Visit note: parcel-sorting robots for a rental fleet

The customer rents sorting equipment to parcel depots for the peak season. They want a small battery-driven robot that takes one parcel from a worker, drives across a raised table and tips it off its tray into a chute. It turns on the spot, so one unloading side is enough. They would take 2,000 a year and hope for a build cost near €900.

- **Parcels:** up to 5 kg and 340 × 300 mm, not always put down centrally. The tray must tip at least 50° within 1 s, because plastic bags stick, and the parcel must leave clear of the robot's side.
- **Driving:** at least 2 m/s, and 1.2 m/s² when starting. If control or power fails at full speed, it must stop by itself within 2 m.
- **Size:** it turns within a 520 mm circle, stands no taller than 200 mm with the tray level, and weighs 11 kg at most.
- **Table:** level, indoors, dusty with cardboard fluff. Panel joints and hollows reach 1.5 mm. The mat holds 13.56 MHz position tags. Site radio is in the 915 MHz band.
- **Energy:** four hours of sorting per charge, then a full charge within 20 minutes, unattended. They already own the charging supplies: 5 V, up to 90 A. The docking contacts are ours to define.
- **Fire:** their insurer wants V-0 plastics next to the battery terminals.

These units get thrown into vans and rented again the next morning. People will pick them up by the tray, switched off, and it must not swing open. Depot staff with ordinary hand tools must be able to change a bent tray, worn wheels or a cracked cover between hires.

---

**What the numbers ask for**

At the mass limit the laden robot is 16 kg. Starting at 1.2 m/s² takes 19 N. On a 36 mm wheel radius that is 0.35 N m for each of two wheels.

The tray is harder. It must throw a parcel outside the robot's side, so its hinge belongs near that side, 148 mm off centre. A central 5 kg parcel then weighs on the hinge with 7.3 N m. The tray adds about 1.7, so I design for 9 N m.

**A round body on a middle axle**

Steered wheels need room to turn. Two driven wheels on a middle axle turn the robot about its own centre, and ends that are arcs of 234 mm radius use that circle fully. The body is 468 × 372 mm and the wheel caps make it 390 wide.

Each wheel gearmotor is 100 mm long. Two fit end to end on the axle line with 76 mm between them, and the tag reader lies in that gap. It looks down through a cut-out in the metal chassis and through a plastic belly. The film aerial sits behind plastic too, inside the right flank.

**Wheels that keep their grip**

A 42 mm, 24 V servo motor with a 5:1 gearbox gives 0.78 N m rated. At 660 rpm the 72 mm tyre runs at 2.49 m/s. The tyre stands 38 mm out from the gearbox's face, so a hollow steel axle carries it in two 6802 bearings and the gearbox only turns it.

Two rigid castors would lift the drive wheels off in a hollow. The rear castor is therefore fixed, and the front one hangs on a sprung arm. The spring gives 7 N/mm × 6 mm = 42 N. At the wheel that is 42 × 38/67 = 24 N.

A stronger spring would hold the nose up better but rob the tyres. With 24 N in front the rear castor takes about 21 N, which leaves some 53 N of a 10 kg robot's weight on the tyres. Starting empty shifts a few newtons more to the rear castor, so it needs a friction of about 0.25. The nose stays up with a 5 kg parcel about 80 mm ahead of the axle, or 68 mm when reversing has swung the castor round. Beyond that, or in hard braking, the arm lands on a rubber buffer.

**Tipping the tray and locking it**

A motor on the hinge would need 9 N m, where the 42 mm motor with a 51:1 gearbox gives 7, and it would need a brake to hold the tray. A screw drive would have to push about 76 mm in half a second.

I use a crank of 38 mm and a link of 184 mm. The link's line passes 68.7 mm from the hinge, so it carries 9 N m / 68.7 mm = 131 N. The crank needs at most 131 N × 38 mm = 5 N m. The 7 N m rating covers a 5 kg parcel up to about 75 mm off centre, away from the hinge. Further out it draws on the 12 N m peak.

The crank turns 185° between its ends and tips the tray 57.6°. Shut, it rests on a pin just past its dead centre, 4° beyond the link's line. Someone who lifts 10 kg by the tray's far edge pulls the link with about 31 N m / 69 mm = 450 N. That only presses the crank harder against its pin, so the lock needs no power.

The motor lies flat under the deck. One 8 mm aluminium plate holds both the crank's housing and a hinge bearing, so most of the link's force closes inside it.

**A tray without wires**

The parcel sensor stays on the deck and looks up through a 30 mm hole in the tray, so no cable has to flex. The hole lets it see 28° to each side. The frame under the sheet has a window of 156 × 152 mm, which takes about 0.26 kg out of it and gives access to the fuse cover once the tray's four screws are out. The same window in the sheet would save another 0.12 kg, but small packets would dip into it and catch there. The front and rear edges turn up to keep parcels on. The side edges turn down to let them slide. Four feet land on rubber rests.

**Charging from 5 V**

A 24 V battery would suit the motors, but its on-board charger would have to convert 5 V × 90 A = 450 W. Two lithium titanate cells in series give 4.6 V and take the dock's current directly. Only the drive power is then stepped up, 24 V × 8 A = 192 W. The pack holds 4.6 V × 20 Ah = 92 Wh.

Sprung pads under the belly would lift a robot that has little weight to spare on its tyres. Instead the dock's jaws pinch two copper blades behind openings in the tail. A relay keeps the blades dead away from the dock.

When control or supply fails, other relays fall shut and put resistors across the motor phases. This brakes without any supply.

**Making 2,000 a year for €900**

Moulds pay for the two shells, whose curved walls, bosses and seam would cost far more in any other way. They ask for draft, thin ribs and few slides. A die-cast chassis would need a large tool and still need machining. A 3 mm laser-cut sheet with pressed-in nuts needs no such tool and only three reamed holes, and dowels place the drives and the tilt unit on it.

Plates are laser cut, then machined where bearings, pins and screws need it. Most round parts are turned. The flat covers are die cut. All three drives share one motor type. Castors, bearings, relays and fuses are bought.

**Leads, assembly and repair**

Motor leads run mostly along the left and signal leads mostly along the right, clear of the crank. The inside is built upward from the chassis: drives, castors, the two front boards, tilt unit, then the battery with the power board above it and its minus pole joined last. The lower shell comes from below and the wheels from the sides. The upper shell drops over link and arms, and its sensors meet the rest in one plug under a service cover.

Link and arms pass the deck in three slots. Left bare, these would open 42 cm² to fluff, which could catch fire at a hot charging joint. Nylon brush strips are therefore glued under the deck on both sides of each slot. Their bristles meet in the middle and part for link and arms.

Four screws free the tray from its frame, three free a wheel, and four free a castor from below. To change the upper shell, the tray, its frame and the sensor plug come off first, then eight screws.

**Check against the brief**

- **Parcel size:** met; the flat is 374 × 330 mm for 340 × 300.
- **5 kg payload:** met for lifting torque up to 75 mm off centre; further out to be tested.
- **Tip angle:** met, 57.6° against 50°.
- **Tip time:** 185° at 350°/s is 0.53 s plus ramps; to be tested.
- **Clear of the side:** met; the tipped edge stands about 18 mm beyond the wheel caps.
- **Speed:** met, 2.49 m/s against 2.
- **Acceleration:** met for torque; grip with a parcel in a rear corner to be tested.
- **Stop without power:** estimated at 1.7 m; to be tested. It does not hold afterwards, which a level table allows.
- **Turning circle:** met with the tray level, about 468 of 520 mm; the tipped tray reaches further out, so the control must turn the robot only with the tray shut, an interlock still to be written.
- **Height:** met, 181 of 200 mm over the tray's lips.
- **Mass:** 10 kg planned; to be weighed.
- **Joints and hollows:** a 1.5 mm hollow lifts the front castor 2.8 of its 3 mm; to be tested.
- **Tags and radio:** range to be tested.
- **Run time:** 92 Wh at a mean 23 W is four hours with no reserve, even for ageing; to be tested. The mean load has to be worked out, and larger cells fitted if it stands.
- **Charge:** 20 Ah at 90 A is 13 minutes; the tapering end is to be tested. The dock's jaws, which unattended charging needs, aren't drawn yet.
- **V-0 plastics:** met by terminal shroud, its cover, both shells, the deck's covers and the sensor boss; the foam pads and the bought parts near the terminals are to be checked. Ordinary ABS would be cheaper for the deck, but it is not V-0 and would lie right above the terminals.
- **Carrying by the tray:** met for staying shut, by the over-centre lock; a lift by the far edge puts 450 × 34/10 = 1.5 kN on the outer crank bearing. That is above a 6803's static rating of roughly 1 kN, so this bearing must change.
- **Hand-tool repair:** met; spare upper shells come with their glued window, brushes and hot-set inserts already fitted.
- **Thrown into vans:** not shown; the customer has to name a drop height, and hinge, arms and castors be worked out for it.
- **Cost:** not costed; a priced parts list has to be set against the €900. The shared motor, the chassis without tooling and the bought castors serve it.

The design has some weak spots. Some fluff may still get past the brushes to a hot charging joint; how much does, and how the bristles wear, is to be tested. The castor openings, the wheel notches and the tail's two mouths have no brushes at all. The charging joints therefore need a V-0 cover, and their heat at 90 A has to be worked out. Finger protection is missed: nothing guards fingers under the closing tray except a torque limit in the control. The deck needs sensing that notices a finger there and reopens the tray independently of that limit. The kind of sensor, its reach along the tray's edges and its own circuit to the tilt drive have to be worked out; the force left on a finger is to be tested. A jam, estimated at 945 N in the link, puts 945 × 34/10 = 3.2 kN on the outer crank bearing. That is more than a bearing of this size should take, so the housing needs larger or wider-set bearings, and the service sheet must have them checked after every jam.

The model below still lacks the finger sensing, the stronger crank bearings and the joints' cover. I hold back its release until they are in.

design.py (build123d, millimetres) builds the pieces and their assembly, and ends with product, the parts list, where each made piece names the folder of its shop programs. Its other words: bodies: what moves as one, the first standing still; joins: how the copies of a body hold; joints: a tree, each at 0 in the pose drawn; stops: copies that meet at the end of a range; loops: pins that close a linkage; couples: gears, screws, belts and cables; rolls: how it runs on the floor; springs: their two ends; cables: drawn only; order: each copy with the way it comes from, and how far; show: about six seconds of the product at work; along: threaded on before the wire is fixed; carries: the load of its use; yearly: how many are made in a year; spec: the ratings, loads, sizes and flows of such a product; drives: what moves each axis; tools: tool points with their payload; unit: two parts of one bought reducer or screw. Part 1 of 4:

FILE: design.py
"""Tilt-tray parcel sorting robot. The front is at -X, the axle runs along Y, and the tray tips to the left side, -Y."""
import math
from functools import cache

from build123d import *


def polar(r, angle):
    return Vector(r, 0).rotate(Axis.Z, angle)


def bearing_of(way):
    return math.degrees(math.atan2(way.Y, way.X))


def corner_angle(a, b, opposite):
    """The angle between the sides a and b of a triangle."""
    return math.degrees(math.acos((a**2 + b**2 - opposite**2) / (2 * a * b)))


# Body: both ends are arcs of the circle that the robot sweeps in a spin
SPIN_R, HALF_WIDTH, CORNER_R = 234, 186, 80
WAIST_Z, DRAFT = 70, 1  # the upper shell has the full plan at this height; the lower one's flank rises from the belly to the seam, so the two meet flush
DECK_Z, SHOULDER_R, UPPER_WALL = 126, 20, 3
BELLY_Z, BELLY_R, BELLY_INSET, LOWER_WALL = 10, 6, 2, 2.5
FLANK_FROM, FLANK_WALL = 17, 3
SEAM_Z = [92, 88, 71, 54, 48, 49, 55, 64, 74, 79, 77, 70, 60, 53, 48, 49, 52, 56, 57]  # each 10 degrees from tail to nose
SEAM_GAP = 0.4
STEP_H, STEP_WALL, STEP_PLAY = 5, 1.2, 0.3  # all round the seam, a tongue of the lower shell stands behind the upper one's lip
POCKETS = [(-147, 164, 121), (-52, 175, 90), (62, 175, 90), (181, 129, 35)]  # x, y and the way each opens
POCKET_W, POCKET_Z, POCKET_EDGE = 13, 107, 2.5
SLOT_W, LINK_X, LINK_SLOT = 12, -56, (-110, 162)
ARM_X, ARM_SLOT = 108, (-129, -88)
BRUSH_W, BRUSH_H, BRUSH_FROM, BRISTLE_T, BRISTLE_DROP = 3.4, 4, 6.3, 0.6, 7  # strips under the deck, so far from the slots' middle
SLIT = [(150, 108), (145, 99), (60, 99), (53, 81)]  # half of the front slit, y and z
SLIT_FROM, SLIT_FLANGE, WINDOW_WALL, WINDOW_PLAY, WINDOW_DRAFT = -166, 3, 2, 0.3, 0.6
NOTCH_W, NOTCH_Y, NOTCH_RETURN_Y, NOTCH_EDGE = 83, 165, 170, 3
RIB_T, RIB_H, ROOT_R = 1.6, 5, 0.8
CROSS_RIBS, LONG_RIBS = (-155, -68, -44, 47, 155), (-52, 52)
BOSS_SIDE, BOSS_R, BOSS_H, BOSS_EDGE, BOSS_WALL = 97, 27, 29, 5, 2.5
WELL_PITCH, WELL_D = (39, 58), 7.5
DISH_D, DISH_DEPTH, DISH_EDGE, EYE_D = 22, 4, 8, 10
COVER_T, COVER_R, COVER_PLAY = 1.5, 2, 0.3
COVERS = {"Service cover": ((0, 102), (83, 90)), "Fuse cover": ((68.5, 13), (33, 66))}  # middle and size
NOTCH_AT, NOTCH_R = (-2.5, 35), 8
COVER_OPENINGS = [((0, 102), (56, 80)), ((68.5, 18), (22, 42))]
COVER_SCREWS = {"Service cover": [(-34, -8), (34, -8)], "Fuse cover": [(0, -26)]}  # the fuse cover's lies under the tray frame's window
PILOT_D, PILOT_BOSS_D = 2.3, 6.2  # for 2.9 tapping screws
DECK_HOLE_AT, DECK_HOLE_D = (0, 33), 14  # parcel sensor's lead

# Tray
TRAY_Z, SHEET_T, BEND_R = 170, 2, 2
TRAY_FLAT = (187, 165)  # from the middle to where the bends start
SKIRT_L, SKIRT_LEG, LIP_L, LIP_LEG, LIP_ANGLE = 306, 10, 258, 12, 60
TRAY_CORNER_R, SKIRT_R, LIP_R = 226, 5, 3
TRAY_WINDOW, TRAY_WINDOW_R, TRAY_EYE_D = (156, 152), 3, 30  # the window is in the frame; the sheet has only the parcel sensor's hole
FOOT_PITCH, FOOT_PCD, TRAY_SCREW_PITCH = (310, 190), 19, (194, 190)
TRAY_SINK_D, FOOT_PILOT_D = 6, 5
FOOT_D, FOOT_FLANGE, FOOT_STEM_D, REST_H = 27, 7, 13, 15
FRAME_T, FRAME_X, FRAME_Y = 4, 118, (-128, 106)
FRAME_Z = TRAY_Z - SHEET_T - FRAME_T

# Wheels; lengths along the axle count outward from the gearbox's face
WHEEL_D, GEARBOX_Y = 72, 138
AXLE_Z = WHEEL_D / 2
TYRE_FROM, TYRE_TO, TYRE_SHOULDER, GROOVES = 29, 56, 9, 24
CAP_D, CAP_FROM, CAP_TO, CAP_FLOOR, CAP_FLOOR_D = 50, 48, 57, 53.5, 30
CAP_PCD, CAP_SINK_D, CAP_SEAT, CAP_ANGLE = 21, 7.5, 50.3, -8
HUB_D, HUB_POCKET_D, HUB_SEAT, SPIGOT_D = 56, 49, 42, 15
AXLE_FROM, AXLE_NECK_D, AXLE_FLANGE, AXLE_FLANGE_D, AXLE_TO = 4.5, 17.5, 34, 27, 45
AXLE_RELIEF_D, AXLE_RELIEF_FROM = 11.5, 24
WHEEL_BEARING = (15, 24, 5)  # 6802
BEARING_AT, SPACER_L, SPACER_D, SPACER_BORE = (7.5, 17.5), 5, 23.8, 22
BRACKET_W, BRACKET_T, BRACKET_TOP, BRACKET_CHAMFER, LIP_D = 80, 24, 22, 4, 21.5
BRACKET_EYES, BRACKET_EYE_D = [(-33, 4), (33, 4)], 8
BRACKET_SCREWS, BRACKET_DOWELS = [(x, z) for x in (-26, 26) for z in (6, 18)], [(-35, 12), (35, 12)]
LEAD_IN, TIGHT = 0.4, 0.02  # chamfer of bores; interference of dowels and flanged bearings, twice that for bushes
TAP_DEPTH, DRILL_DEPTH, DOWEL_D, DOWEL_L, DOWEL_DEPTH = 10.5, 12.5, 4, 8, 6  # under brackets and cheeks

# 42 mm servo gearmotors: flange with a pilot and four M4 on a 35 circle
MOTOR_D, MOTOR_L, ENCODER_L, PILOT, PILOT_H, MOTOR_PCD, MOTOR_TAP = 42, 54, 14, 25, 2.2, 35, 9
WHEEL_GEAR_L, WHEEL_RATIO, WHEEL_SHAFT_D = 32, 5, 8
TILT_GEAR_L, TILT_RATIO, TILT_SHAFT_D, TILT_PILOT = 50, 51, 10, 26
SHAFT_L, KEY_W, KEY_PROUD, KEYWAY_DEPTH = 22, 3, 1.2, 1.4  # DIN 6885 key

# Chassis
CHASSIS_Z, CHASSIS_T, CHASSIS_INSET = 16, 3, 6
BASE_Z = CHASSIS_Z + CHASSIS_T
BRACKET_FOOT, PILOT_DEPTH = BASE_Z - AXLE_Z, 3
MOTOR_CUT_W, READER_CUT, WHEEL_CUT = 32, (58, 70), (92, 163)
BELLY_SCREWS = [(x, s * y) for x, y in ((-200, 72), (-112, 164), (112, 166), (200, 72)) for s in (-1, 1)]
POST_AF, POST_L, POST_TAP = 8, POCKET_Z - UPPER_WALL - BASE_Z, 9
CLINCH_NUTS = {3: (4.2, 6.3, 1.5), 4: (5.4, 7.9, 2), 6: (8.7, 11, 4)}  # hole, body and height
CLINCH_HOLE, STANDOFF_D, STANDOFF_L = CLINCH_NUTS[4][0], 4.2, 10
SHELL_HOLE, BELLY_HOLE = 3.6, 5  # wide, for the shells' shrinkage and warmth
DOWEL_SLOT = (6, 4.1)  # of each pair of dowels, one stands in a reamed hole and one in a slot

# Tilt linkage, as y and z. The crank parks past its dead centre against a pin, and tips the tray by turning to the other dead centre
PIVOT, LUG_PIN, CRANK_R, LINK_L, LINK_ANGLE, PAST_CENTRE = Vector(-148, 104), Vector(-84, 150), 38, 184, -25, 4
CRANK_ANGLE, CRANK_PIN = LINK_ANGLE + PAST_CENTRE, LUG_PIN + polar(LINK_L, LINK_ANGLE)
CRANK_AT = CRANK_PIN - polar(CRANK_R, CRANK_ANGLE)
ROCKER, SPAN = LUG_PIN - PIVOT, CRANK_AT - PIVOT
TILT = bearing_of(SPAN) + corner_angle(SPAN.length, ROCKER.length, LINK_L + CRANK_R) - bearing_of(ROCKER)
CRANK_TURN = 360 + CRANK_ANGLE - bearing_of(ROCKER.rotate(Axis.Z, TILT) - SPAN)
HOME_AT = CRANK_AT + polar(31, CRANK_ANGLE)
PLATE_T, CHEEK_X, CHEEK_EYE_R, CHEEK_MOTOR_R = 8, 84, 17, 27
MOTOR_CHEEK = [(-162, BASE_Z), (86, BASE_Z), (86, 84), (58, 106), (-140, 110), (-162, 100)]
MOTOR_CHEEK_WINDOWS = [[(-146, 36), (-78, 36), (-78, 95), (-122, 95), (-146, 76)], [(-64, 36), (62, 36), (62, 54), (24, 54), (4, 76), (4, 93), (-64, 95)]]
MOTOR_CHEEK_SCREWS, MOTOR_CHEEK_DOWELS = (-152, -71, 0, 76), (-138, 62)
PIVOT_CHEEK = [(-170, BASE_Z), (-114, BASE_Z), (-114, 34), (-134, 104), (-162, 104), (-170, 34)]
PIVOT_CHEEK_WINDOWS = [[(-159, 38), (-127, 38), (-134, 62), (-156, 62)]]
PIVOT_CHEEK_SCREWS = (-163, -121)  # it has no dowels: the shaft locates it
PIVOT_BEARING, PIVOT_FLANGE = (10, 22, 6), (25, 1.5)  # F6900
SHAFT_D, SHAFT_HALF, FLAT_DEPTH, FLAT_W, SLEEVE_D = 10, 116, 0.6, 6, 13.5
END_PLAY = 0.3
SLEEVE_L = ARM_X - PLATE_T / 2 - CHEEK_X - PIVOT_FLANGE[1] - END_PLAY
ARM_BORE, ARM_HUB_R, NECK_R, NECK_W, NECK_FROM, NECK_TO = SHAFT_D + 0.03, 13, 50, 16, -46, 42
ARM_TOP, ARM_HEAD, ARM_SCREWS = FRAME_Z - PIVOT.Y, (22, 52), (29, 45)  # counted from the pivot
CRANK_T, CRANK_HUB_R, CRANK_END_R, CRANK_ACCESS_D = 10, 13, 9, 8.5
LINK_W, LINK_EYE_R, BUSH_D, BUSH_FLANGE_T, LINK_PLAY = 12, 8.5, 8, 1, 0.5
# Both pins bear on their full 6 mm: the link's 131 N, or 945 N if the tray jams, bend the crank's pin with 34 or 245 MPa and the lug's with half that
PIN_D, PIN_BORE, CRANK_PIN_BORE, CRANK_PIN_L = 6, 6.03, 5.97, 22
PIN_CLIP, PIN_GROOVE_W = (5, 11, 0.7), 0.8  # DIN 6799: groove, outside, thickness
LUG_T, LUG_H, LUG_Y, LUG_SCREWS, FORK_ROOT = 20, 22, (-122, -76), (-116, -103), -91  # a fork, which holds the link's upper pin on both sides
FORK_W = PLATE_T + 2 * (BUSH_FLANGE_T + LINK_PLAY)
CRANK_X = LINK_X - FORK_W / 2  # the crank's face toward the link
CRANK_BEARING, CRANK_NECK_D, CRANK_SPACER_D, CRANK_SPACER_BORE = (17, 26, 5), 19.5, 25.9, 24.2  # 6803
HOUSING_L, HOUSING_NOSE_D, HOUSING_LIP_D, HOUSING_HOLE = 16, 29, 23.5, 4.3
HOUSING_X = -CHEEK_X - HOUSING_L  # the tilt gearbox's face; lengths in the housing count from here
STOP_D, STOP_L, STOP_EYE_R, REST_PIN_L = 6, 20, 8, 35
FLANK = math.degrees(math.asin((CRANK_HUB_R - CRANK_END_R) / CRANK_R))  # the crank's taper
STOP_AT = CRANK_AT + polar(26, CRANK_ANGLE - FLANK) + polar(CRANK_HUB_R + STOP_D / 2, CRANK_ANGLE - FLANK + 90)
# Until the tray frame joins them, link and arms lie on two pins, in line with their slots in the deck; at work they clear the pins
LINK_REST, ARM_REST = Vector(-50, 102), PIVOT + polar(35, NECK_FROM) + polar((NECK_W + STOP_D) / 2 + 0.6, NECK_FROM - 90)

# Castors
CASTOR_X, CASTOR_H, CASTOR_D, CASTOR_W, CASTOR_TRAIL, CASTOR_HOLES, CASTOR_CUT_D = 182, 48, 35, 14, 13, 32, 68
CASTOR_POSTS, CASTOR_POST_AF, CASTOR_POST_L, CASTOR_POST_TAP, CASTOR_PLATE = (44, 76), 10, CASTOR_H - BASE_Z, 10, (58, 90)
KING_PIN_ROOM = 16
# The front castor hangs in a swing arm, which a spring presses down with 25 N at the wheel; as x and z
# That leaves half of the empty robot's weight on the tyres, and holds the nose up in ordinary laden braking. In a hard stop, or with a heavy parcel far ahead, the arm lands on a rubber buffer
SWING, SWING_ENDS, SWING_W, SWING_LEG, SWING_HOLE = Vector(-102, 40), (-207, -95), 48, 12, 10.4
SWING_BLOCK, SWING_SCREWS, SWING_PIN_D = (15, SWING_W - 2 * (1 + END_PLAY), 28), (-14, 14), 6
SPRING_X, SPRING_SEAT, SPRING_D, SPRING_WIRE, SPRING_COILS, SPRING_FREE, SPRING_L = -140, CASTOR_H + SHEET_T, 20, 2, 4, 26, 20
SPRING_POST_AF, SPRING_POST_TOP, GUIDE_STEM_D, GUIDE_STEM_L, GUIDE_D, GUIDE_BORE, GUIDE_HEAD_D, GUIDE_HEAD_T = 14, 47, 8, 8, 15, 5.3, 22, 4
GUIDE_L = SPRING_SEAT + SPRING_L + GUIDE_HEAD_T - SPRING_POST_TOP
BUFFER_T, BUFFER_BORE, BUFFER_SQUEEZE = 3, 7.8, 0.6
BUFFER_Z = SPRING_POST_TOP + GUIDE_STEM_L - BUFFER_T


def swing_to(face_z, stop_z, stop_width):
    """The angle at which a face of the swing arm meets the far edge of a stop."""
    edge = Vector(SWING.X - SPRING_X + stop_width / 2, stop_z - SWING.Y)
    return round(bearing_of(edge) - math.degrees(math.asin((face_z - SWING.Y) / edge.length)), 2)


# The wheel drops 1.5 mm; it lifts 3 mm to the buffer and 3.8 mm with that squeezed, which leaves 4.9 mm under the nose (3.8 with the castor swung round)
CASTOR_DROP, CASTOR_LIFT = swing_to(CASTOR_H, SPRING_POST_TOP, SPRING_POST_AF), swing_to(SPRING_SEAT, BUFFER_Z + BUFFER_SQUEEZE, GUIDE_D)

# Battery, with its poles toward the right side
CELL, CELL_AT, PAD_T, PAD_FITTED, PAD, PAD_R = (106, 116, 22), (90, -12), 3, 2, (106, 96), 5
CELL_Z = [BASE_Z + PAD_FITTED + CELL[2] * k for k in (0.5, 1.5)]
POLE_Y, POLE_H, POLE_BLOCK = 42, 6, (18, 14)
# The shroud walls in the plus pole and the link, and its tongues locate the pack; as seen from the right side, about the pack's middle
SHROUD_T, SHROUD_WALL, SHROUD_DEPTH, SHROUD_TOP = 2.5, 2, 17, 66
PLUS_WELL, LINK_WELL, WELL_R = (-56, -17, 44), (29, 65, SHROUD_TOP), 3  # from, to and top
PLUS_NOTCH, SENSE_NOTCH, NOTCH_FLOOR = 9, 6, 4.5
TONGUES, TONGUE_W, TONGUE_SLOT = (-35, 35), 12, (12.6, 3)
POLE_COVER_SCREWS, POLE_COVER_GAP = [(-21, 58), (21, 58)], (-15, 27, 50)  # the gap lets the plus lead out
CLAMP_Z = BASE_Z + 2 * PAD_FITTED + 2 * CELL[2]  # underside of the clamp's top
CLAMP_AT = (CELL_AT[0], CELL_AT[1] + SHROUD_T / 2)
CLAMP_PLAY, CLAMP_W, CLAMP_FOOT, CLAMP_TAB_W, CLAMP_TAB_LEG, CLAMP_SCREWS = 0.5, 30, 14, 40, 38, (16, 133)

# Charge path. The dock's jaws pinch two blades through the tail, so they put no lift on the robot
BAR_W, BAR_PITCH, BAR_HOLE = 16, CELL[2], 6.6
INSULATOR_AF, INSULATOR_L, INSULATOR_TAP, INSULATOR_X = 12, 16, 6, (167, 183)
BUS_Z = BASE_Z + INSULATOR_L + SHEET_T
CONTACT_Y, CONTACT_W, CONTACT_ENDS, CONTACT_TERMINAL_X, CONTACT_NOSE = 80, 22, (142, 208), 152, 4
MOUTH, MOUTH_R, MOUTH_FROM = (44, 20), 4, 190
RELAY_PITCH, RELAY_H, RELAY_SCREWS, RELAY_BAR_ANGLE = 25, 30, [(-60, 2), (-60, 23)], 105
FUSE_PITCH, FUSE_SCREWS = 30, [(15, -8), (15, -30)]
SWITCH_X, SWITCH_Z, SWITCH_CUT = 88, 38, (19.4, 13)  # in the right side, within the wheel caps and the spin circle
SWITCH_SEAT, SWITCH_SEAT_INSET = (23, 17), 1.5  # a flat, sunk seat for its rim
SWITCH_FACE = Plane((SWITCH_X, HALF_WIDTH - SWITCH_SEAT_INSET, SWITCH_Z), x_dir=(1, 0, 0), z_dir=(0, 1, 0))

# Boards: middle and height, size, and pitch of the screws
BOARD_T = 1.6
BOARDS = {
    "Power board": ((CELL_AT[0], -19, CLAMP_Z + STANDOFF_L), (112, 128), (100, 76)),
    "Drive board": ((-134, -87, CHASSIS_Z + STANDOFF_L), (86, 104), (76, 94)),
    "Controller board": ((-134, 95, CHASSIS_Z + STANDOFF_L), (86, 88), (76, 78)),
    "Reader board": ((0, 0, 21), (52, 64), (42, 54)),
}
PLUGS = {  # kind: poles, pitch, rows, and length, width and height of the mated pair
    "XT90": (2, 10.9, 1, 21, 10.3, 42), "XT30": (2, 5, 1, 10.2, 5.2, 15), "VH3": (3, 3.96, 1, 11.8, 8.5, 16.5),
    **{f"PH{poles}": (poles, 2, 1, 2 * poles + 1.9, 4.5, 8) for poles in (2, 4, 5, 6, 8)},
    **{f"PHD{poles}": (poles, 2, 2, poles + 1.9, 5, 9) for poles in (14, 24)},
}
HEAVY_PINS, XT90_HEEL = {"XT90": 3.8, "XT30": 2.7, "VH3": 1.7}, 2.5  # holes in the board; the XT90 lies on it, from so far behind its pins
SOCKETS = {  # name: board, kind, x, y and angle on the board
    "battery": ("Power board", "XT90", 24, 40, 0), "24 V out": ("Power board", "XT30", -50, -24, 90),
    "power link": ("Power board", "PHD14", -44, 58, 0), "charge": ("Power board", "PH5", 52, 8, 90),
    "switch": ("Power board", "PH2", 52, 22, 90), "cell sense": ("Power board", "PH4", -52, 22, 90),
    "24 V in": ("Drive board", "XT30", 38, -34, 90), "left motor": ("Drive board", "VH3", 23, 3, 0),
    "right motor": ("Drive board", "VH3", 0, 3, 0), "tilt motor": ("Drive board", "VH3", -23, 3, 0),
    "drive in": ("Drive board", "PHD24", 0, -46, 0),
    "supply": ("Controller board", "PHD14", 22, 38, 0), "drive out": ("Controller board", "PHD24", -37, -18, 90),
    "left encoder": ("Controller board", "PH5", 37, -16, 90), "right encoder": ("Controller board", "PH5", 37, -1, 90),
    "reader": ("Controller board", "PH8", 37, 17, 90), "home": ("Controller board", "PH4", 4, 38, 0),
    "tilt encoder": ("Controller board", "PH5", -37, 5, 90), "deck": ("Controller board", "PH6", -12, 38, 0),
    "reader out": ("Reader board", "PH8", 0, 14, 0),
}
AERIAL_SOCKET = (-26, 30)
SENSOR_X, SENSOR_Z, SENSOR_EARS, SENSOR_BOSSES, SENSOR_BOSS_Z = -214, 91, 37, [(-200, -10), (-200, 10)], 113
SENSOR_BRACKET_W, SENSOR_BRACKET_TOP, SENSOR_BRACKET_LEG = 48, 17, 27
PARCEL_SENSOR_Z, AERIAL_AT = 143, (-85, 50)  # the aerial is stuck inside the right flank, at this x and z
LOOM_X, CLIP_BORE, CLIP_T, CLIP_SEAT, CLIP_REACH = -40, 8, 1.2, 2.6, 12
CLIPS = [(LOOM_X - CLIP_REACH, y) for y in (0, 76)]
DECK_CLIP = (-85, 124)  # keeps the obstacle sensor's lead off the crank
# The upper shell's one plug goes into a socket on a post, under the service cover
DECK_POST_AT, DECK_POST_AF, DECK_POST_L, DECK_POST_TAP, DECK_PLUG, DECK_PLUG_REACH, DECK_PLUG_ANGLE = (-27, 100), 7, 60, 10, (8, 18, 20), 12, 40

ON_BASE = (Align.CENTER, Align.CENTER, Align.MIN)
HANGING = (Align.CENTER, Align.CENTER, Align.MAX)


def grid(pitch, at=(0, 0)):
    """The four corners of a rectangle."""
    return [(at[0] + i * pitch[0] / 2, at[1] + j * pitch[1] / 2) for i in (-1, 1) for j in (-1, 1)]


def ring(diameter, count, start=0, at=(0, 0)):
    """Points evenly spaced on a circle."""
    turns = [math.radians(start + 360 * k / count) for k in range(count)]
    return [(at[0] + diameter / 2 * math.cos(a), at[1] + diameter / 2 * math.sin(a)) for a in turns]


def board_holes(name, placed=True):
    at, _, pitch = BOARDS[name]
    return grid(pitch, at if placed else (0, 0))


def at_place(place, *point):
    return tuple((place * Pos(*point)).position)


def downward(z):
    return Plane((0, 0, z), x_dir=(1, 0, 0), z_dir=(0, 0, -1))


POCKET_PLACES = [Location((x, s * y), s * way) for x, y, way in POCKETS for s in (-1, 1)]
POSTS = [(p.position.X, p.position.Y) for p in POCKET_PLACES]
COVER_SCREW_PLACES = [(x + a, y + b) for name, ((x, y), _) in COVERS.items() for a, b in COVER_SCREWS[name]]
CONTACTS = [(CONTACT_TERMINAL_X, s * CONTACT_Y) for s in (-1, 1)]  # their terminals: minus, plus
INSULATORS = [(x, y) for _, y in CONTACTS for x in INSULATOR_X]
CASTOR_POST_PLACES, SPRING_AT = grid(CASTOR_POSTS, (CASTOR_X, 0)), (SPRING_X, 0)
FOOT_SCREWS = [p for at in grid(FOOT_PITCH) for p in ring(FOOT_PCD, 4, at=at)]
ARM_SCREW_PLACES = [(s * ARM_X, PIVOT.X + y) for s in (-1, 1) for y in ARM_SCREWS]
LUG_SCREW_PLACES = [(LINK_X, y) for y in LUG_SCREWS]
CHEEK_MID = CHEEK_X - PLATE_T / 2
BASE_SCREWS = ([(x, s * (GEARBOX_Y + z)) for s in (-1, 1) for x, z in BRACKET_SCREWS] + [(SWING.X, y) for y in SWING_SCREWS]
               + [(-CHEEK_MID, y) for y in MOTOR_CHEEK_SCREWS] + [(CHEEK_MID, y) for y in PIVOT_CHEEK_SCREWS])
DOWEL_PAIRS = [[(x, s * (GEARBOX_Y + z)) for x, z in BRACKET_DOWELS] for s in (-1, 1)] + [[(-CHEEK_MID, y) for y in MOTOR_CHEEK_DOWELS]]
DOWELS, DOWEL_HOLES = [at for pair in DOWEL_PAIRS for at in pair], [pair[0] for pair in DOWEL_PAIRS]
CLAMP_SCREW_PLACES = grid(CLAMP_SCREWS, CLAMP_AT)
PACK = Pos(*CELL_AT) * Rot(0, 0, 90)
POLE_FACE = PACK * Plane.YZ.offset(CELL[0] / 2).location  # x toward the front, y up, z out of the cells
# from the plus blade a bar leads to the relay, the next to the main fuse, and the third from the pack's side of that to the supply fuse
RELAY_IN = Vector(CONTACTS[1]) + polar(BAR_PITCH, RELAY_BAR_ANGLE)
RELAY_OUT = RELAY_IN - Vector(RELAY_PITCH, 0)
FUSE_IN = RELAY_OUT - Vector(BAR_PITCH, 0)
PACK_PLUS = FUSE_IN - Vector(FUSE_PITCH, 0)
SUPPLY_IN = PACK_PLUS + Vector(0, BAR_PITCH)
SUPPLY_OUT = SUPPLY_IN + Vector(FUSE_PITCH, 0)
RELAY, MAIN_FUSE, SUPPLY_FUSE = (Location((at.X, at.Y, BASE_Z), angle) for at, angle in ((RELAY_OUT, -90), (FUSE_IN, -90), (SUPPLY_IN, 90)))
GEAR_SCREWS = [at_place(place, *at)[:2] for place, screws in ((MAIN_FUSE, FUSE_SCREWS), (SUPPLY_FUSE, FUSE_SCREWS), (RELAY, RELAY_SCREWS)) for at in screws]
CHASSIS_STANDOFFS = board_holes("Drive board") + board_holes("Controller board")


# ---------------------------------------------------------------- shells


def plan(inset):
    """The body's outline from above, so far inside the widest line."""
    with BuildSketch() as outline:
        Circle(SPIN_R - inset, mode=Mode.ADD)
        Rectangle(3 * SPIN_R, 2 * (HALF_WIDTH - inset), mode=Mode.INTERSECT)
        fillet([v for v in outline.vertices() if abs(v.Y) > 1], CORNER_R - inset)
    return outline.sketch


@cache
def dome(inset):
    """The upper shell's skin, or a layer so far under it."""
    start = min(SEAM_Z) - 10 - inset
    with BuildPart() as skin:
        with BuildSketch(Plane.XY.offset(start)):
            add(plan(inset - (WAIST_Z - start) * math.tan(math.radians(DRAFT))))
        extrude(amount=DECK_Z - inset - start, taper=DRAFT)
        fillet(skin.faces().sort_by(Axis.Z)[-1].edges(), SHOULDER_R - inset)
    return skin.part


@cache
def past_seam(side):
    """All that lies round the body above (1) or below (-1) the wavy seam, with the seam's gap."""
    heights = [z - side * SEAM_GAP / 2 for z in SEAM_Z + SEAM_Z[-2:0:-1]]
    rails = [Edge.make_spline([Vector(*p, z) for p, z in zip(ring(d, len(heights)), heights)], periodic=True, parameters=list(range(len(heights) + 1))) for d in (SPIN_R, 4 * SPIN_R)]
    return Solid.extrude(Face.make_surface_from_curves(*rails), (0, 0, side * 2 * DECK_Z))


def flank(at, z):
    """How far inside the widest line the lower shell's skin lies, at this place of the plan and this height."""
    seam = past_seam(1).find_intersection_points(Axis((at.X, at.Y, 0), (0, 0, 1)))[0][0].Z + SEAM_GAP / 2
    at_seam = (seam - WAIST_Z) * math.tan(math.radians(DRAFT))
    return BELLY_INSET + (at_seam - BELLY_INSET) * (z - FLANK_FROM) / (seam - FLANK_FROM)


@cache
def tub(wall, floor):
    """The lower shell's skin, or the layer behind a wall and a floor so thick."""
    top, steps = max(SEAM_Z) + 2 * STEP_H + floor, [k / 10 for k in range(11)]
    with BuildPart() as skin:
        with BuildSketch(downward(FLANK_FROM)):
            add(plan(BELLY_INSET + wall))
        extrude(amount=FLANK_FROM - BELLY_Z - floor, taper=DRAFT)
        fillet(skin.faces().sort_by(Axis.Z)[0].edges(), BELLY_R - floor)
        with BuildSketch(Plane.XY.offset(FLANK_FROM)):
            add(plan(BELLY_INSET + wall))
        with BuildSketch(Plane.XY.offset(top)):
            with BuildLine():
                for edge in plan(0).edges():
                    Spline(*[edge @ u + (edge % u).rotate(Axis.Z, 90) * (wall + flank(edge @ u, top)) for u in steps])
            make_face()
        loft(ruled=True)
    return skin.part


def rebate():
    """The room for the tongue, behind the upper shell's lip."""
    with BuildPart() as room:
        add(dome(STEP_WALL))
        add(Pos(0, 0, STEP_H) * past_seam(-1), mode=Mode.INTERSECT)
    return room.part


@cache
def past_tongue():
    """All that lies above the lower shell's stepped rim."""
    with BuildPart() as above:
        add(past_seam(1))
        add(dome(STEP_WALL + STEP_PLAY), mode=Mode.SUBTRACT)
        add(Pos(0, 0, STEP_H) * past_seam(1))
    return above.part


def pockets(grow):
    """The eight scalloped screw pockets in the shoulder."""
    with BuildPart() as pocket:
        with BuildSketch(downward(DECK_Z + 4)):
            with Locations((POCKET_W, 0)):
                SlotCenterToCenter(2 * POCKET_W, POCKET_W + 1 + 2 * grow)
        extrude(amount=DECK_Z + 4 - POCKET_Z + grow, taper=1.5)
    return [place * pocket.part for place in POCKET_PLACES]


def slit(grow, draft=0):
    """The front slit's outline, drawn forward through the nose."""
    with BuildPart() as prism:
        with BuildSketch(Plane((SLIT_FROM, 0, 0), x_dir=(0, -1, 0), z_dir=(-1, 0, 0))):
            Polygon(*[(-y, z) for y, z in SLIT], *SLIT[::-1], align=None)
            if grow:
                offset(amount=grow, kind=Kind.INTERSECTION)
        extrude(amount=SPIN_R + 50 + SLIT_FROM, dir=(-1, 0, 0), taper=draft)
    return prism.part


@cache
def upper_outside():
    with BuildPart() as outside:
        add(dome(0))
        add(pockets(0), mode=Mode.SUBTRACT)
        walls = [f for f in outside.faces() if POCKET_Z - 0.01 < f.bounding_box().min.Z < POCKET_Z + 0.01 and 5 < f.bounding_box().size.Z and f.area < 500]
        sides = [e for f in walls for e in f.edges()]
        fillet([e for e in sides if sides.count(e) == 1 and e.center().Z > POCKET_Z + 0.1], POCKET_EDGE)
        with BuildSketch(Plane.XY.offset(DECK_Z - COVER_T)):  # seats of the covers
            for at, size in COVERS.values():
                with Locations(at):
                    RectangleRounded(*size, COVER_R)
        extrude(amount=2 * COVER_T, taper=-2, mode=Mode.SUBTRACT)
    return outside.part


def deck_ribs():
    """Ribs and screw bosses that hang from the deck, with rounded roots."""
    under = DECK_Z - UPPER_WALL
    with BuildPart() as ribs:
        with Locations((0, 0, under)):
            Box(2 * SPIN_R, 2 * HALF_WIDTH, 1, align=ON_BASE)
        with BuildSketch(downward(under)):
            with Locations(*[(x, 0) for x in CROSS_RIBS]):
                Rectangle(RIB_T, 270)
        extrude(amount=RIB_H, taper=1)
        for start, end in ((CROSS_RIBS[0], CROSS_RIBS[1]), (CROSS_RIBS[2], CROSS_RIBS[4])):
            with BuildSketch(downward(under)):
                with Locations(*[((start + end) / 2, y) for y in LONG_RIBS]):
                    Rectangle(end - start, RIB_T)
            extrude(amount=RIB_H - 0.5, taper=1)
        for places, d, height in ((grid(FOOT_PITCH), 9, 6), (grid(WELL_PITCH) + COVER_SCREW_PLACES, PILOT_BOSS_D, 7), ([*SENSOR_BOSSES, DECK_CLIP], PILOT_BOSS_D, under - SENSOR_BOSS_Z)):
            with Locations(*[(x, y, under) for x, y in places]):
                Cone(d / 2, d / 2 + 0.2, height, align=HANGING)
        fillet([e for e in ribs.edges().filter_by_position(Axis.Z, under - 0.01, under + 0.01) if abs(e.center().X) < SPIN_R - 1 and abs(e.center().Y) < HALF_WIDTH - 1], ROOT_R)
        with BuildSketch(downward(under)):  # the wall steps down under the covers' seats
            for (x, y), size in COVERS.values():
                with Locations((x, -y)):
                    RectangleRounded(*(side + 2 * UPPER_WALL for side in size), COVER_R + UPPER_WALL)
        extrude(amount=COVER_T, taper=30)
    return ribs.part


@cache
def upper_room():
    """The room inside the upper shell, with the holes through its deck."""
    under = DECK_Z - UPPER_WALL
    with BuildPart() as room:
        add([dome(UPPER_WALL), rebate()])
        add(pockets(UPPER_WALL), mode=Mode.SUBTRACT)
        add(deck_ribs(), mode=Mode.SUBTRACT)
        with Locations(*[(x, y, SENSOR_BOSS_Z) for x, y in [*SENSOR_BOSSES, DECK_CLIP]]):
            Cylinder(PILOT_D / 2, 9, align=ON_BASE)
        # holes for the inserts of the tray rests, the screws of boss and shell, and the sensor's lead
        for places, d in ((grid(FOOT_PITCH), 5), ([DECK_HOLE_AT], DECK_HOLE_D)):
            with Locations(*[(x, y, DECK_Z) for x, y in places]):
                Cylinder(d / 2, 22)
        with Locations(*[(x, y, DECK_Z - 5) for x, y in grid(WELL_PITCH) + COVER_SCREW_PLACES]):
            Cone(PILOT_D / 2 + 0.06, PILOT_D / 2 - 0.06, 12)
        with Locations(*[(x, y, POCKET_Z) for x, y in POSTS]):
            Cylinder(SHELL_HOLE / 2, 10)
        # slots for the push link and the two arms, and the openings under the covers
        with BuildSketch(Plane.XY.offset(under - 2)):
            for x, (start, end) in ((LINK_X, LINK_SLOT), (-ARM_X, ARM_SLOT), (ARM_X, ARM_SLOT)):
                with Locations((x, (start + end) / 2)):
                    RectangleRounded(SLOT_W, end - start, 1.2)
            for at, size in COVER_OPENINGS:
                with Locations(at):
                    RectangleRounded(*size, 5)
        extrude(amount=6, taper=2)
    return room.part


def make_upper_shell():
    with BuildPart() as shell:
        add(upper_outside())
        add(past_seam(-1), mode=Mode.SUBTRACT)
        add(upper_room(), mode=Mode.SUBTRACT)
        add(slit(0), mode=Mode.SUBTRACT)
    return shell.part


def cover(name, notched):
    with BuildPart() as plate:
        with BuildSketch():
            RectangleRounded(*(size - 2 * COVER_PLAY for size in COVERS[name][1]), COVER_R - COVER_PLAY)
            with Locations(*COVER_SCREWS[name]):
                Circle(1.6, mode=Mode.SUBTRACT)
            if notched:
                with Locations(NOTCH_AT):
                    Circle(NOTCH_R, mode=Mode.SUBTRACT)
        extrude(amount=COVER_T)
    return plate.part


def make_service_cover():
    return cover("Service cover", False)


def make_fuse_cover():
    return cover("Fuse cover", True)


def notches(grow, start):
    """The two wheel notches, from so far off the middle outward."""
    with BuildPart() as cut:
        with BuildSketch(Plane.XY.offset(BELLY_Z - 5)):
            with Locations((0, start + 25), (0, -start - 25)):
                Rectangle(NOTCH_W + 1.4 + 2 * grow, 50)
        extrude(amount=max(SEAM_Z) + 20, taper=DRAFT)
    return cut.part


def floor_bosses():
    """Seats for chassis and reader, with rounded roots."""
    floor = BELLY_Z + LOWER_WALL
    with BuildPart() as bosses:
        with Locations((0, 0, floor)):
            Box(2 * SPIN_R, 2 * HALF_WIDTH, 1, align=HANGING)
        for places, d, top in ((BELLY_SCREWS, 15, CHASSIS_Z), (board_holes("Reader board"), PILOT_BOSS_D, BOARDS["Reader board"][0][2])):
            with Locations(*[(x, y, floor) for x, y in places]):
                Cone(d / 2 + 0.25, d / 2, top - floor, align=ON_BASE)
        fillet(bosses.edges().filter_by(GeomType.CIRCLE).group_by(Axis.Z)[0], ROOT_R)
    return bosses.part


@cache
def lower_room():
    """The room inside the lower shell, with the holes through its floor and the wheel notches."""
    floor = BELLY_Z + LOWER_WALL
    with BuildPart() as room:
        add(tub(FLANK_WALL, LOWER_WALL))
        add(notches(LOWER_WALL, NOTCH_RETURN_Y), mode=Mode.SUBTRACT)
        add(floor_bosses(), mode=Mode.SUBTRACT)
        with Locations(*[(x, y, floor) for x, y in board_holes("Reader board")]):
            Cylinder(PILOT_D / 2, 20, align=ON_BASE)
        with Locations(*[(x, y, CHASSIS_Z) for x, y in BELLY_SCREWS]):
            Cylinder(BELLY_HOLE / 2, 8)
        with BuildSketch(downward(floor + 0.5)):
            with Locations((-CASTOR_X, 0), (CASTOR_X, 0)):
                Circle(CASTOR_CUT_D / 2)
        extrude(amount=5, taper=2)
    return room.part


@cache
def lower_outside():
    with BuildPart() as outside:
        add(tub(0, 0))
        add(notches(0, NOTCH_Y), mode=Mode.SUBTRACT)
        upright = [e for e in outside.edges() if abs(e.center().X) < NOTCH_W and abs(e.center().Y) > NOTCH_RETURN_Y and e.bounding_box().size.Z > 2 * BELLY_R]
        fillet(upright, NOTCH_EDGE)
        with Locations(*[(x, y, BELLY_Z) for x, y in BELLY_SCREWS]):  # screw heads lie sunk
            Cone(5.4, 5.1, CHASSIS_Z - LOWER_WALL - BELLY_Z, align=ON_BASE, mode=Mode.SUBTRACT)
    return outside.part


def switch_cut():
    with BuildPart() as cut:
        with Locations((SWITCH_X, HALF_WIDTH + 22, SWITCH_Z)):
            Box(SWITCH_CUT[0], 60, SWITCH_CUT[1])
        with BuildSketch(SWITCH_FACE):
            RectangleRounded(*SWITCH_SEAT, 2)
        extrude(amount=50, taper=-DRAFT)
    return cut.part


def mouths():
    """The two openings in the tail for the dock's jaws."""
    with BuildPart() as cut:
        with BuildSketch(Plane.YZ.offset(MOUTH_FROM)):
            with Locations(*[(y, BUS_Z - SHEET_T / 2) for _, y in CONTACTS]):
                RectangleRounded(*MOUTH, MOUTH_R)
        extrude(amount=SPIN_R + 50 - MOUTH_FROM, taper=-0.5)
    return cut.part


def make_lower_shell():
    with BuildPart() as shell:
        add(lower_outside())
        add(past_tongue(), mode=Mode.SUBTRACT)
        add(lower_room(), mode=Mode.SUBTRACT)
        add(switch_cut(), mode=Mode.SUBTRACT)
        add(mouths(), mode=Mode.SUBTRACT)
    return shell.part


def window_outside():
    with BuildPart() as lens:
        add(slit(-WINDOW_PLAY, WINDOW_DRAFT))
        add(dome(0.2), mode=Mode.INTERSECT)
    with BuildPart() as outside:
        add(slit(SLIT_FLANGE))  # glue flange behind the wall
        add(dome(UPPER_WALL), mode=Mode.INTERSECT)
        add(lens.part)
    return outside.part


def window_room():
    with BuildPart() as room:
        add(slit(-WINDOW_PLAY - WINDOW_WALL, WINDOW_DRAFT))
        add(dome(0.2 + WINDOW_WALL), mode=Mode.INTERSECT)
        add(dome(UPPER_WALL + WINDOW_WALL))
    return room.part


def make_front_window():  # dark to the eye, clear to infrared
    with BuildPart() as window:
        add(window_outside())
        add(window_room(), mode=Mode.SUBTRACT)
    return window.part


def boss_body(inset):
    """The sensor boss, or the room in it: a rounded square with a dish and four screw wells."""
    with BuildPart() as body:
        with BuildSketch():
            RectangleRounded(BOSS_SIDE - 2 * inset, BOSS_SIDE - 2 * inset, BOSS_R - inset)
        extrude(amount=BOSS_H - inset, taper=2)
        fillet(body.faces().sort_by(Axis.Z)[-1].edges(), BOSS_EDGE - inset)
        with Locations((0, 0, BOSS_H - inset)):
            Cone(EYE_D / 2 + inset / 2, DISH_D / 2 + inset / 2, DISH_DEPTH, align=HANGING, mode=Mode.SUBTRACT)
        fillet(body.faces().sort_by(Axis.Z)[-1].inner_wires()[0].edges(), DISH_EDGE - inset)
        with Locations(*[(x, y, 0 if inset else BOSS_WALL) for x, y in grid(WELL_PITCH)]):
            Cone(WELL_D / 2 - 0.45 + 0.7 * inset, WELL_D / 2 + 0.7 * inset, BOSS_H, align=ON_BASE, mode=Mode.SUBTRACT)
    return body.part


def boss_room():
    seat = PARCEL_SENSOR_Z - DECK_Z
    with BuildPart() as room:
        add(boss_body(BOSS_WALL))
        with Locations((-SENSOR_EARS / 2, 0, seat), (SENSOR_EARS / 2, 0, seat)):  # the parcel sensor's seats
            Cone(PILOT_BOSS_D / 2, PILOT_BOSS_D / 2 + 0.2, BOSS_H - BOSS_WALL - seat, align=ON_BASE, mode=Mode.SUBTRACT)
            Cylinder(PILOT_D / 2, 9, align=ON_BASE)
    return room.part


def boss_outside():
    with BuildPart() as outside:
        add(boss_body(0))
        with Locations((0, 0, BOSS_H - DISH_DEPTH)):
            Cylinder(EYE_D / 2, 8, mode=Mode.SUBTRACT)
        with Locations(*grid(WELL_PITCH)):
            Cylinder(1.6, 8, mode=Mode.SUBTRACT)
    return outside.part


def make_sensor_boss():
    with BuildPart() as boss:
        add(boss_outside())
        add(boss_room(), mode=Mode.SUBTRACT)
    return boss.part


# ---------------------------------------------------------------- tray


def flange(edge, width, angle, leg, corner=0):
    """A bend and its leg in 2 mm sheet. edge: a plane on the sheet's underside where the bend starts, x outward; a positive angle folds up.
    Gives the solid, and such a plane at the leg's end."""
    hinge = Axis((0, 0, SHEET_T + BEND_R if angle > 0 else -BEND_R), (0, -1 if angle > 0 else 1, 0))
    root = Plane(Pos(hinge.position) * Rot(0, -angle, 0) * Pos(-hinge.position))
    with BuildPart() as bent:
        with BuildSketch(Plane.YZ):
            Rectangle(width, SHEET_T, align=(Align.CENTER, Align.MIN))
        revolve(axis=hinge, revolution_arc=abs(angle))
        with BuildSketch(root) as flat:
            Rectangle(leg, width, align=(Align.MIN, Align.CENTER))
            if corner:
                fillet(flat.vertices().group_by(Axis.X)[-1], corner)
        extrude(amount=SHEET_T)
    return edge.location * bent.part, Plane(edge.location * root.location * Pos(leg, 0))


def edge_at(reach, way):
    return Plane(Rot(0, 0, way) * Pos(reach, 0))


def tray_face():
    """The flat middle of the tray, between its four bends."""
    x, y = TRAY_FLAT
    with BuildSketch() as face:
        with BuildLine():
            Line((x, 0), (x, LIP_L / 2))
            RadiusArc((x, LIP_L / 2), (SKIRT_L / 2, y), -TRAY_CORNER_R)
            Line((SKIRT_L / 2, y), (0, y))
            mirror(about=Plane.YZ)
            mirror(about=Plane.XZ)
        make_face()
        Circle(TRAY_EYE_D / 2, mode=Mode.SUBTRACT)
    return face.sketch


def make_tray():
    with BuildPart() as tray:
        extrude(tray_face(), amount=SHEET_T, dir=(0, 0, 1))
        for way in (0, 180):
            add(flange(edge_at(TRAY_FLAT[0], way), LIP_L, LIP_ANGLE, LIP_LEG, LIP_R)[0])
            add(flange(edge_at(TRAY_FLAT[1], way + 90), SKIRT_L, -90, SKIRT_LEG, SKIRT_R)[0])
        with Locations(*[(x, y, SHEET_T) for x, y in FOOT_SCREWS + grid(TRAY_SCREW_PITCH)]):
            CounterSinkHole(1.7, TRAY_SINK_D / 2, SHEET_T, 90)
        with Locations(*[(x, y, SHEET_T) for x, y in grid(FOOT_PITCH)]):
            Hole(FOOT_PILOT_D / 2 + 0.1, SHEET_T)
    return tray.part


# ---------------------------------------------------------------- wheels


def turned(points):
    """Half the section of a turned piece, from its radii and lengths."""
    with BuildSketch(Plane.XZ) as section:
        Polygon(*points, align=None)
    return section.sketch


HUB_OUTSIDE = [(HUB_D / 2 - 0.5, CAP_FROM), (HUB_D / 2, CAP_FROM - 0.5), (HUB_D / 2, TYRE_FROM + 0.5), (HUB_D / 2 - 0.5, TYRE_FROM)]


def make_tyre():
    r, lip = WHEEL_D / 2, CAP_D / 2 + 0.3
    with BuildPart() as groove:
        with BuildSketch(Plane.XZ):
            with Locations((r - TYRE_SHOULDER, TYRE_TO - TYRE_SHOULDER)):
                Circle(TYRE_SHOULDER + 1)
                Circle(TYRE_SHOULDER - 0.8, mode=Mode.SUBTRACT)
                with Locations((1.5, 4)):
                    Rectangle(TYRE_SHOULDER, TYRE_SHOULDER, align=(Align.MIN, Align.MIN), mode=Mode.INTERSECT)
        extrude(amount=0.8, both=True)
    with BuildPart() as tyre:
        with BuildSketch(Plane.XZ) as section:
            Polygon((r, TYRE_FROM), (r, TYRE_TO), (lip, TYRE_TO), (lip, CAP_FROM), *HUB_OUTSIDE, align=None)
            inner, outer = section.vertices().group_by(Axis.X)[-1].sort_by(Axis.Y)
            fillet(outer, TYRE_SHOULDER)
            fillet(section.vertices().group_by(Axis.X)[-1].sort_by(Axis.Y)[0], 2)
        revolve(axis=Axis.Z)
        with PolarLocations(0, GROOVES, 180 / GROOVES):
            add(groove.part, mode=Mode.SUBTRACT)
    return tyre.part


CAP_SPIGOT = [(0, CAP_FROM - 2), (SPIGOT_D / 2 - 0.55, CAP_FROM - 2), (SPIGOT_D / 2 - 0.05, CAP_FROM - 1.5), (SPIGOT_D / 2 - 0.05, CAP_FROM)]
CAP_RIM = [(CAP_D / 2 - 0.5, CAP_FROM), (CAP_D / 2, CAP_FROM + 0.5), (CAP_D / 2, CAP_TO - 0.5), (CAP_D / 2 - 0.5, CAP_TO)]
CAP_DISH = [(CAP_D / 2 - 1.2, CAP_TO), (CAP_FLOOR_D / 2, CAP_FLOOR), (0, CAP_FLOOR)]


def make_wheel_cap():
    with BuildPart() as cap:
        revolve(turned(CAP_SPIGOT + CAP_RIM + CAP_DISH), Axis.Z)
        with Locations(*[(x, y, CAP_FLOOR) for x, y in ring(CAP_PCD, 3)]):
            CounterBoreHole(1.7, CAP_SINK_D / 2, CAP_FLOOR - CAP_SEAT)
    return cap.part


HUB_INSIDE = [(HUB_POCKET_D / 2 + 0.5, TYRE_FROM), (HUB_POCKET_D / 2, TYRE_FROM + 0.5), (HUB_POCKET_D / 2, HUB_SEAT), (SPIGOT_D / 2 + 0.5, HUB_SEAT), (SPIGOT_D / 2, HUB_SEAT + 0.5), (SPIGOT_D / 2, CAP_FROM - 0.5), (SPIGOT_D / 2 + 0.5, CAP_FROM)]


def make_wheel_hub():
    with BuildPart() as hub:
        revolve(turned(HUB_OUTSIDE + HUB_INSIDE), Axis.Z)
        with Locations(*[(x, y, CAP_FROM) for x, y in ring(CAP_PCD, 3)]):
            Hole(1.7)
    return hub.part


JOURNAL_R, JOURNAL_TO = (WHEEL_BEARING[0] + 0.01) / 2, BEARING_AT[1] + WHEEL_BEARING[2]  # k6
AXLE_JOURNAL = [(JOURNAL_R - 0.5, AXLE_FROM), (JOURNAL_R, AXLE_FROM + 0.5), (JOURNAL_R, JOURNAL_TO), (AXLE_NECK_D / 2, JOURNAL_TO), (AXLE_NECK_D / 2, AXLE_FLANGE), (AXLE_FLANGE_D / 2 - 0.5, AXLE_FLANGE), (AXLE_FLANGE_D / 2, AXLE_FLANGE + 0.5)]

AXLE_SPIGOT = [(AXLE_FLANGE_D / 2, HUB_SEAT), (SPIGOT_D / 2 - 0.02, HUB_SEAT), (SPIGOT_D / 2 - 0.02, AXLE_TO - 0.5), (SPIGOT_D / 2 - 0.52, AXLE_TO)]
AXLE_BORE = [(AXLE_RELIEF_D / 2, AXLE_TO), (AXLE_RELIEF_D / 2, AXLE_RELIEF_FROM), (WHEEL_SHAFT_D / 2, AXLE_RELIEF_FROM), (WHEEL_SHAFT_D / 2, AXLE_FROM + LEAD_IN), (WHEEL_SHAFT_D / 2 + LEAD_IN, AXLE_FROM)]
CIRCLIPS = {17: (16.2, 3.8, 2.3, 1.7, 3.6), 15: (14.3, 3.6, 2.2, 1.7, 3.3), 10: (9.6, 3.3, 1.8, 1.5, 2.4)}  # DIN 471: groove, lug, back, plier hole, gap
CIRCLIP_T, GROOVE_W = 1, 1.1


def circlip_groove(d):
    with BuildPart() as groove:
        Cylinder(d, GROOVE_W, align=ON_BASE)
        Cylinder(CIRCLIPS[d][0] / 2, GROOVE_W, align=ON_BASE, mode=Mode.SUBTRACT)
    return groove.part


def make_axle():
    with BuildPart() as axle:
        revolve(turned(AXLE_JOURNAL + AXLE_SPIGOT + AXLE_BORE), Axis.Z)
        with Locations((0, 0, BEARING_AT[0] - GROOVE_W)):
            add(circlip_groove(WHEEL_BEARING[0]), mode=Mode.SUBTRACT)
        with BuildSketch():  # keyway for the gearbox's shaft
            Rectangle(WHEEL_SHAFT_D / 2 + KEYWAY_DEPTH, KEY_W, align=(Align.MIN, Align.CENTER))
        extrude(amount=AXLE_RELIEF_FROM, mode=Mode.SUBTRACT)
        with Locations(*[(x, y, HUB_SEAT) for x, y in ring(CAP_PCD, 3)]):
            Hole(1.5, HUB_SEAT - AXLE_FLANGE)
    return axle.part


def tube(outside, bore, length):
    with BuildPart() as piece:
        Cylinder(outside / 2, length, align=ON_BASE)
        Cylinder(bore / 2, length, align=ON_BASE, mode=Mode.SUBTRACT)
    return piece.part


def make_bearing_spacer():
    return tube(SPACER_D, SPACER_BORE, SPACER_L)


COLLAR_FROM = 0.8


def inner_spacer(bearing, neck_d, room_d):
    """It stands between the inner rings and takes the pressing force past the balls; its collar centres it in the outer spacer."""
    with BuildPart() as spacer:
        Cylinder(neck_d / 2, SPACER_L, align=ON_BASE)
        with Locations((0, 0, COLLAR_FROM)):
            Cylinder(room_d / 2 - 0.2, SPACER_L - 2 * COLLAR_FROM, align=ON_BASE)
        Hole(bearing[0] / 2 + 0.1)
    return spacer.part


def make_axle_spacer():
    return inner_spacer(WHEEL_BEARING, AXLE_NECK_D, SPACER_BORE)


def blind_hole(d, depth, core=None, core_depth=None):
    """A drilled hole from z = 0 downward, with its point; a tapped one runs on at its core size."""
    r, end = (core or d) / 2, core_depth or depth
    steps = [(d / 2, -depth), (r, -depth)] if core else []
    with BuildPart() as hole:
        revolve(turned([(0, 0), (d / 2, 0), *steps, (r, -end), (0, -end - r * math.tan(math.radians(20)))]), Axis.Z)
    return hole.part


def reamed(d, thickness):
    """A reamed hole through a plate, with a lead-in at both ends."""
    r = d / 2
    with BuildPart() as hole:
        revolve(turned([(0, 0), (r + LEAD_IN, 0), (r, LEAD_IN), (r, thickness - LEAD_IN), (r + LEAD_IN, thickness), (0, thickness)]), Axis.Z)
    return hole.part


def base_holes(level, screws, dowels=()):
    """Tapped and reamed holes in the face that stands on the chassis; the piece's y is up."""
    up = lambda x, z: Location((x, level, z), (90, 0, 0))
    return [up(*p) * blind_hole(4, TAP_DEPTH, 3.3, DRILL_DEPTH) for p in screws] + [up(*p) * blind_hole(DOWEL_D - TIGHT, DOWEL_DEPTH, 3.8, DOWEL_DEPTH + 1) for p in dowels]


def bracket_face():
    with BuildSketch() as face:
        with Locations((0, BRACKET_FOOT)):
            Rectangle(BRACKET_W, BRACKET_TOP - BRACKET_FOOT, align=(Align.CENTER, Align.MIN))
        chamfer(face.vertices().group_by(Axis.Y)[-1], BRACKET_CHAMFER)
    return face.sketch


def make_drive_bracket():
    with BuildPart() as bracket:
        extrude(bracket_face(), amount=BRACKET_T)
        with Locations(*BRACKET_EYES):
            Hole(BRACKET_EYE_D / 2)
        with Locations(*ring(MOTOR_PCD, 4, 45)):
            Hole(2.25)
        # one stepped bore for the gearbox's pilot and both 6802 bearings
        seat = WHEEL_BEARING[1] / 2
        revolve(turned([(0, 0), (PILOT / 2 + LEAD_IN, 0), (PILOT / 2, LEAD_IN), (PILOT / 2, PILOT_DEPTH), (seat, PILOT_DEPTH), (seat, JOURNAL_TO), (LIP_D / 2, JOURNAL_TO), (LIP_D / 2, BRACKET_T), (0, BRACKET_T)]), Axis.Z, mode=Mode.SUBTRACT)
        add(base_holes(BRACKET_FOOT, BRACKET_SCREWS, BRACKET_DOWELS), mode=Mode.SUBTRACT)
    return bracket.part


# ---------------------------------------------------------------- chassis


def chassis_face():
    with BuildSketch() as face:
        add(plan(CHASSIS_INSET))
        with Locations((0, WHEEL_CUT[1] + 20), (0, -WHEEL_CUT[1] - 20)):
            RectangleRounded(WHEEL_CUT[0], 40, 3, mode=Mode.SUBTRACT)
        RectangleRounded(MOTOR_CUT_W, 2 * GEARBOX_Y + 3, 1.5, mode=Mode.SUBTRACT)
        RectangleRounded(*READER_CUT, 3, mode=Mode.SUBTRACT)
        with Locations((-CASTOR_X, 0), (CASTOR_X, 0)):
            Circle(CASTOR_CUT_D / 2, mode=Mode.SUBTRACT)
        with Locations(*[at_place(POLE_FACE, x, 0, SHROUD_T / 2)[:2] for x in TONGUES]):
            Rectangle(*TONGUE_SLOT, mode=Mode.SUBTRACT)
        for first, second in DOWEL_PAIRS:
            with Locations(second):
                SlotOverall(*DOWEL_SLOT, rotation=bearing_of(Vector(second) - Vector(first)), mode=Mode.SUBTRACT)
        for name in ("Drive board", "Controller board"):  # air and weight
            with Locations(BOARDS[name][0][:2]):
                RectangleRounded(56, 60, 8, mode=Mode.SUBTRACT)
        for places, d in ((POSTS, 3.4), ([*BASE_SCREWS, *INSULATORS, DECK_POST_AT], 4.5), ([*CASTOR_POST_PLACES, SPRING_AT], 5.5), (BELLY_SCREWS + CLAMP_SCREW_PLACES + GEAR_SCREWS + CLIPS, CLINCH_HOLE), (CHASSIS_STANDOFFS, STANDOFF_D)):
            with Locations(*places):
                Circle(d / 2, mode=Mode.SUBTRACT)
    return face.sketch


def make_chassis_plate():
    with BuildPart() as plate:
        extrude(chassis_face(), amount=CHASSIS_T)
        with Locations(*DOWEL_HOLES):
            add(reamed(DOWEL_D + TIGHT, CHASSIS_T), mode=Mode.SUBTRACT)
    return plate.part


def end_threads(length, thread, core, depth):
    return [end * blind_hole(thread, depth, core, depth + 2.5) for end in (Location((0, 0, length)), Location((0, 0, 0), (180, 0, 0)))]


def post(across_flats, length, thread, core, depth):
    """A hexagon post, tapped at both ends."""
    with BuildPart() as piece:
        with BuildSketch():
            RegularPolygon(across_flats / 2, 6, major_radius=False)
        extrude(amount=length)
        add(end_threads(length, thread, core, depth), mode=Mode.SUBTRACT)
    return piece.part


def make_shell_post():
    return post(POST_AF, POST_L, 3, 2.5, POST_TAP)


def make_castor_post():
    return post(CASTOR_POST_AF, CASTOR_POST_L, 5, 4.2, CASTOR_POST_TAP)


def make_spring_post():
    return post(SPRING_POST_AF, SPRING_POST_TOP - BASE_Z, 5, 4.2, CASTOR_POST_TAP)


def castor_plate_face():
    with BuildSketch() as face:
        RectangleRounded(*CASTOR_PLATE, 7)
        Circle(KING_PIN_ROOM / 2, mode=Mode.SUBTRACT)
        with GridLocations(*CASTOR_POSTS, 2, 2):
            Circle(2.75, mode=Mode.SUBTRACT)
    return face.sketch


def make_rear_castor_plate():
    with BuildPart() as plate:
        extrude(castor_plate_face(), amount=FRAME_T)
        with GridLocations(CASTOR_HOLES, CASTOR_HOLES, 2, 2):
            Hole(2)
    return plate.part


SWING_L, SWING_MID, SWING_FLAT = SWING_ENDS[1] - SWING_ENDS[0], sum(SWING_ENDS) / 2, SWING_W - 2 * BEND_R
SWING_NUTS = grid((CASTOR_HOLES, CASTOR_HOLES), (-CASTOR_X - SWING_MID, 0))


def swing_web():
    with BuildSketch() as web:
        Rectangle(SWING_L, SWING_FLAT)
        for x, d in ((-CASTOR_X, KING_PIN_ROOM), (SPRING_X, SWING_HOLE)):
            with Locations((x - SWING_MID, 0)):
                Circle(d / 2, mode=Mode.SUBTRACT)
    return web.sketch


def make_front_castor_plate():
    """The swing arm: a channel, open below."""
    with BuildPart() as arm:
        extrude(swing_web(), amount=SHEET_T)
        for way in (90, 270):
            add(flange(edge_at(SWING_FLAT / 2, way), SWING_L, -90, SWING_LEG, 3)[0])
        with Locations(*SWING_NUTS):
            Hole(CLINCH_HOLE / 2)
        with Locations(Location((SWING.X - SWING_MID, 0, SWING.Y - CASTOR_H), (90, 0, 0))):
            Hole(1.7)
    return arm.part


SWING_H = SWING.Y - BASE_Z


def make_swing_block():
    """Its y is up, its z lies along the pin."""
    width, length, height = SWING_BLOCK
    with BuildPart() as block:
        Box(width, height, length, align=(Align.CENTER, Align.MIN, Align.CENTER))
        with Locations((0, SWING_H, -length / 2)):
            add(reamed(BUSH_D, length), mode=Mode.SUBTRACT)
        add(base_holes(0, [(0, z) for z in SWING_SCREWS]), mode=Mode.SUBTRACT)
    return block.part


def make_swing_pin():
    with BuildPart() as pin:
        Cylinder(SWING_PIN_D / 2, SWING_W, align=ON_BASE)
        chamfer(pin.edges().filter_by(GeomType.CIRCLE), 0.3)
        add(end_threads(SWING_W, 3, 2.5, POST_TAP), mode=Mode.SUBTRACT)
    return pin.part


GUIDE_SHANK = [(GUIDE_STEM_D / 2 - 0.3, 0), (GUIDE_STEM_D / 2, 0.3), (GUIDE_STEM_D / 2, GUIDE_STEM_L), (GUIDE_D / 2, GUIDE_STEM_L), (GUIDE_D / 2, GUIDE_L - GUIDE_HEAD_T), (GUIDE_HEAD_D / 2, GUIDE_L - GUIDE_HEAD_T)]


def make_spring_guide():
    """Its head is the spring's seat, and its shoulder backs the buffer, the arm's upper stop."""
    with BuildPart() as guide:
        revolve(turned([(0, 0), *GUIDE_SHANK, (GUIDE_HEAD_D / 2, GUIDE_L), (0, GUIDE_L)]), Axis.Z)
        Hole(GUIDE_BORE / 2)
    return guide.part


def make_castor_spring():
    return tube(SPRING_D, SPRING_D - 2 * SPRING_WIRE, SPRING_L)


# ---------------------------------------------------------------- tilt unit; the plates' x and y are the robot's y and z


def cheek_face(outline, windows, eyes):
    with BuildSketch() as face:
        Polygon(*outline, align=None)
        for at, r in eyes:
            with Locations(at):
                Circle(r)
        with BuildSketch(mode=Mode.SUBTRACT) as cut:
            for corners in windows:
                Polygon(*corners, align=None)
            fillet(cut.vertices(), 5)
    return face.sketch
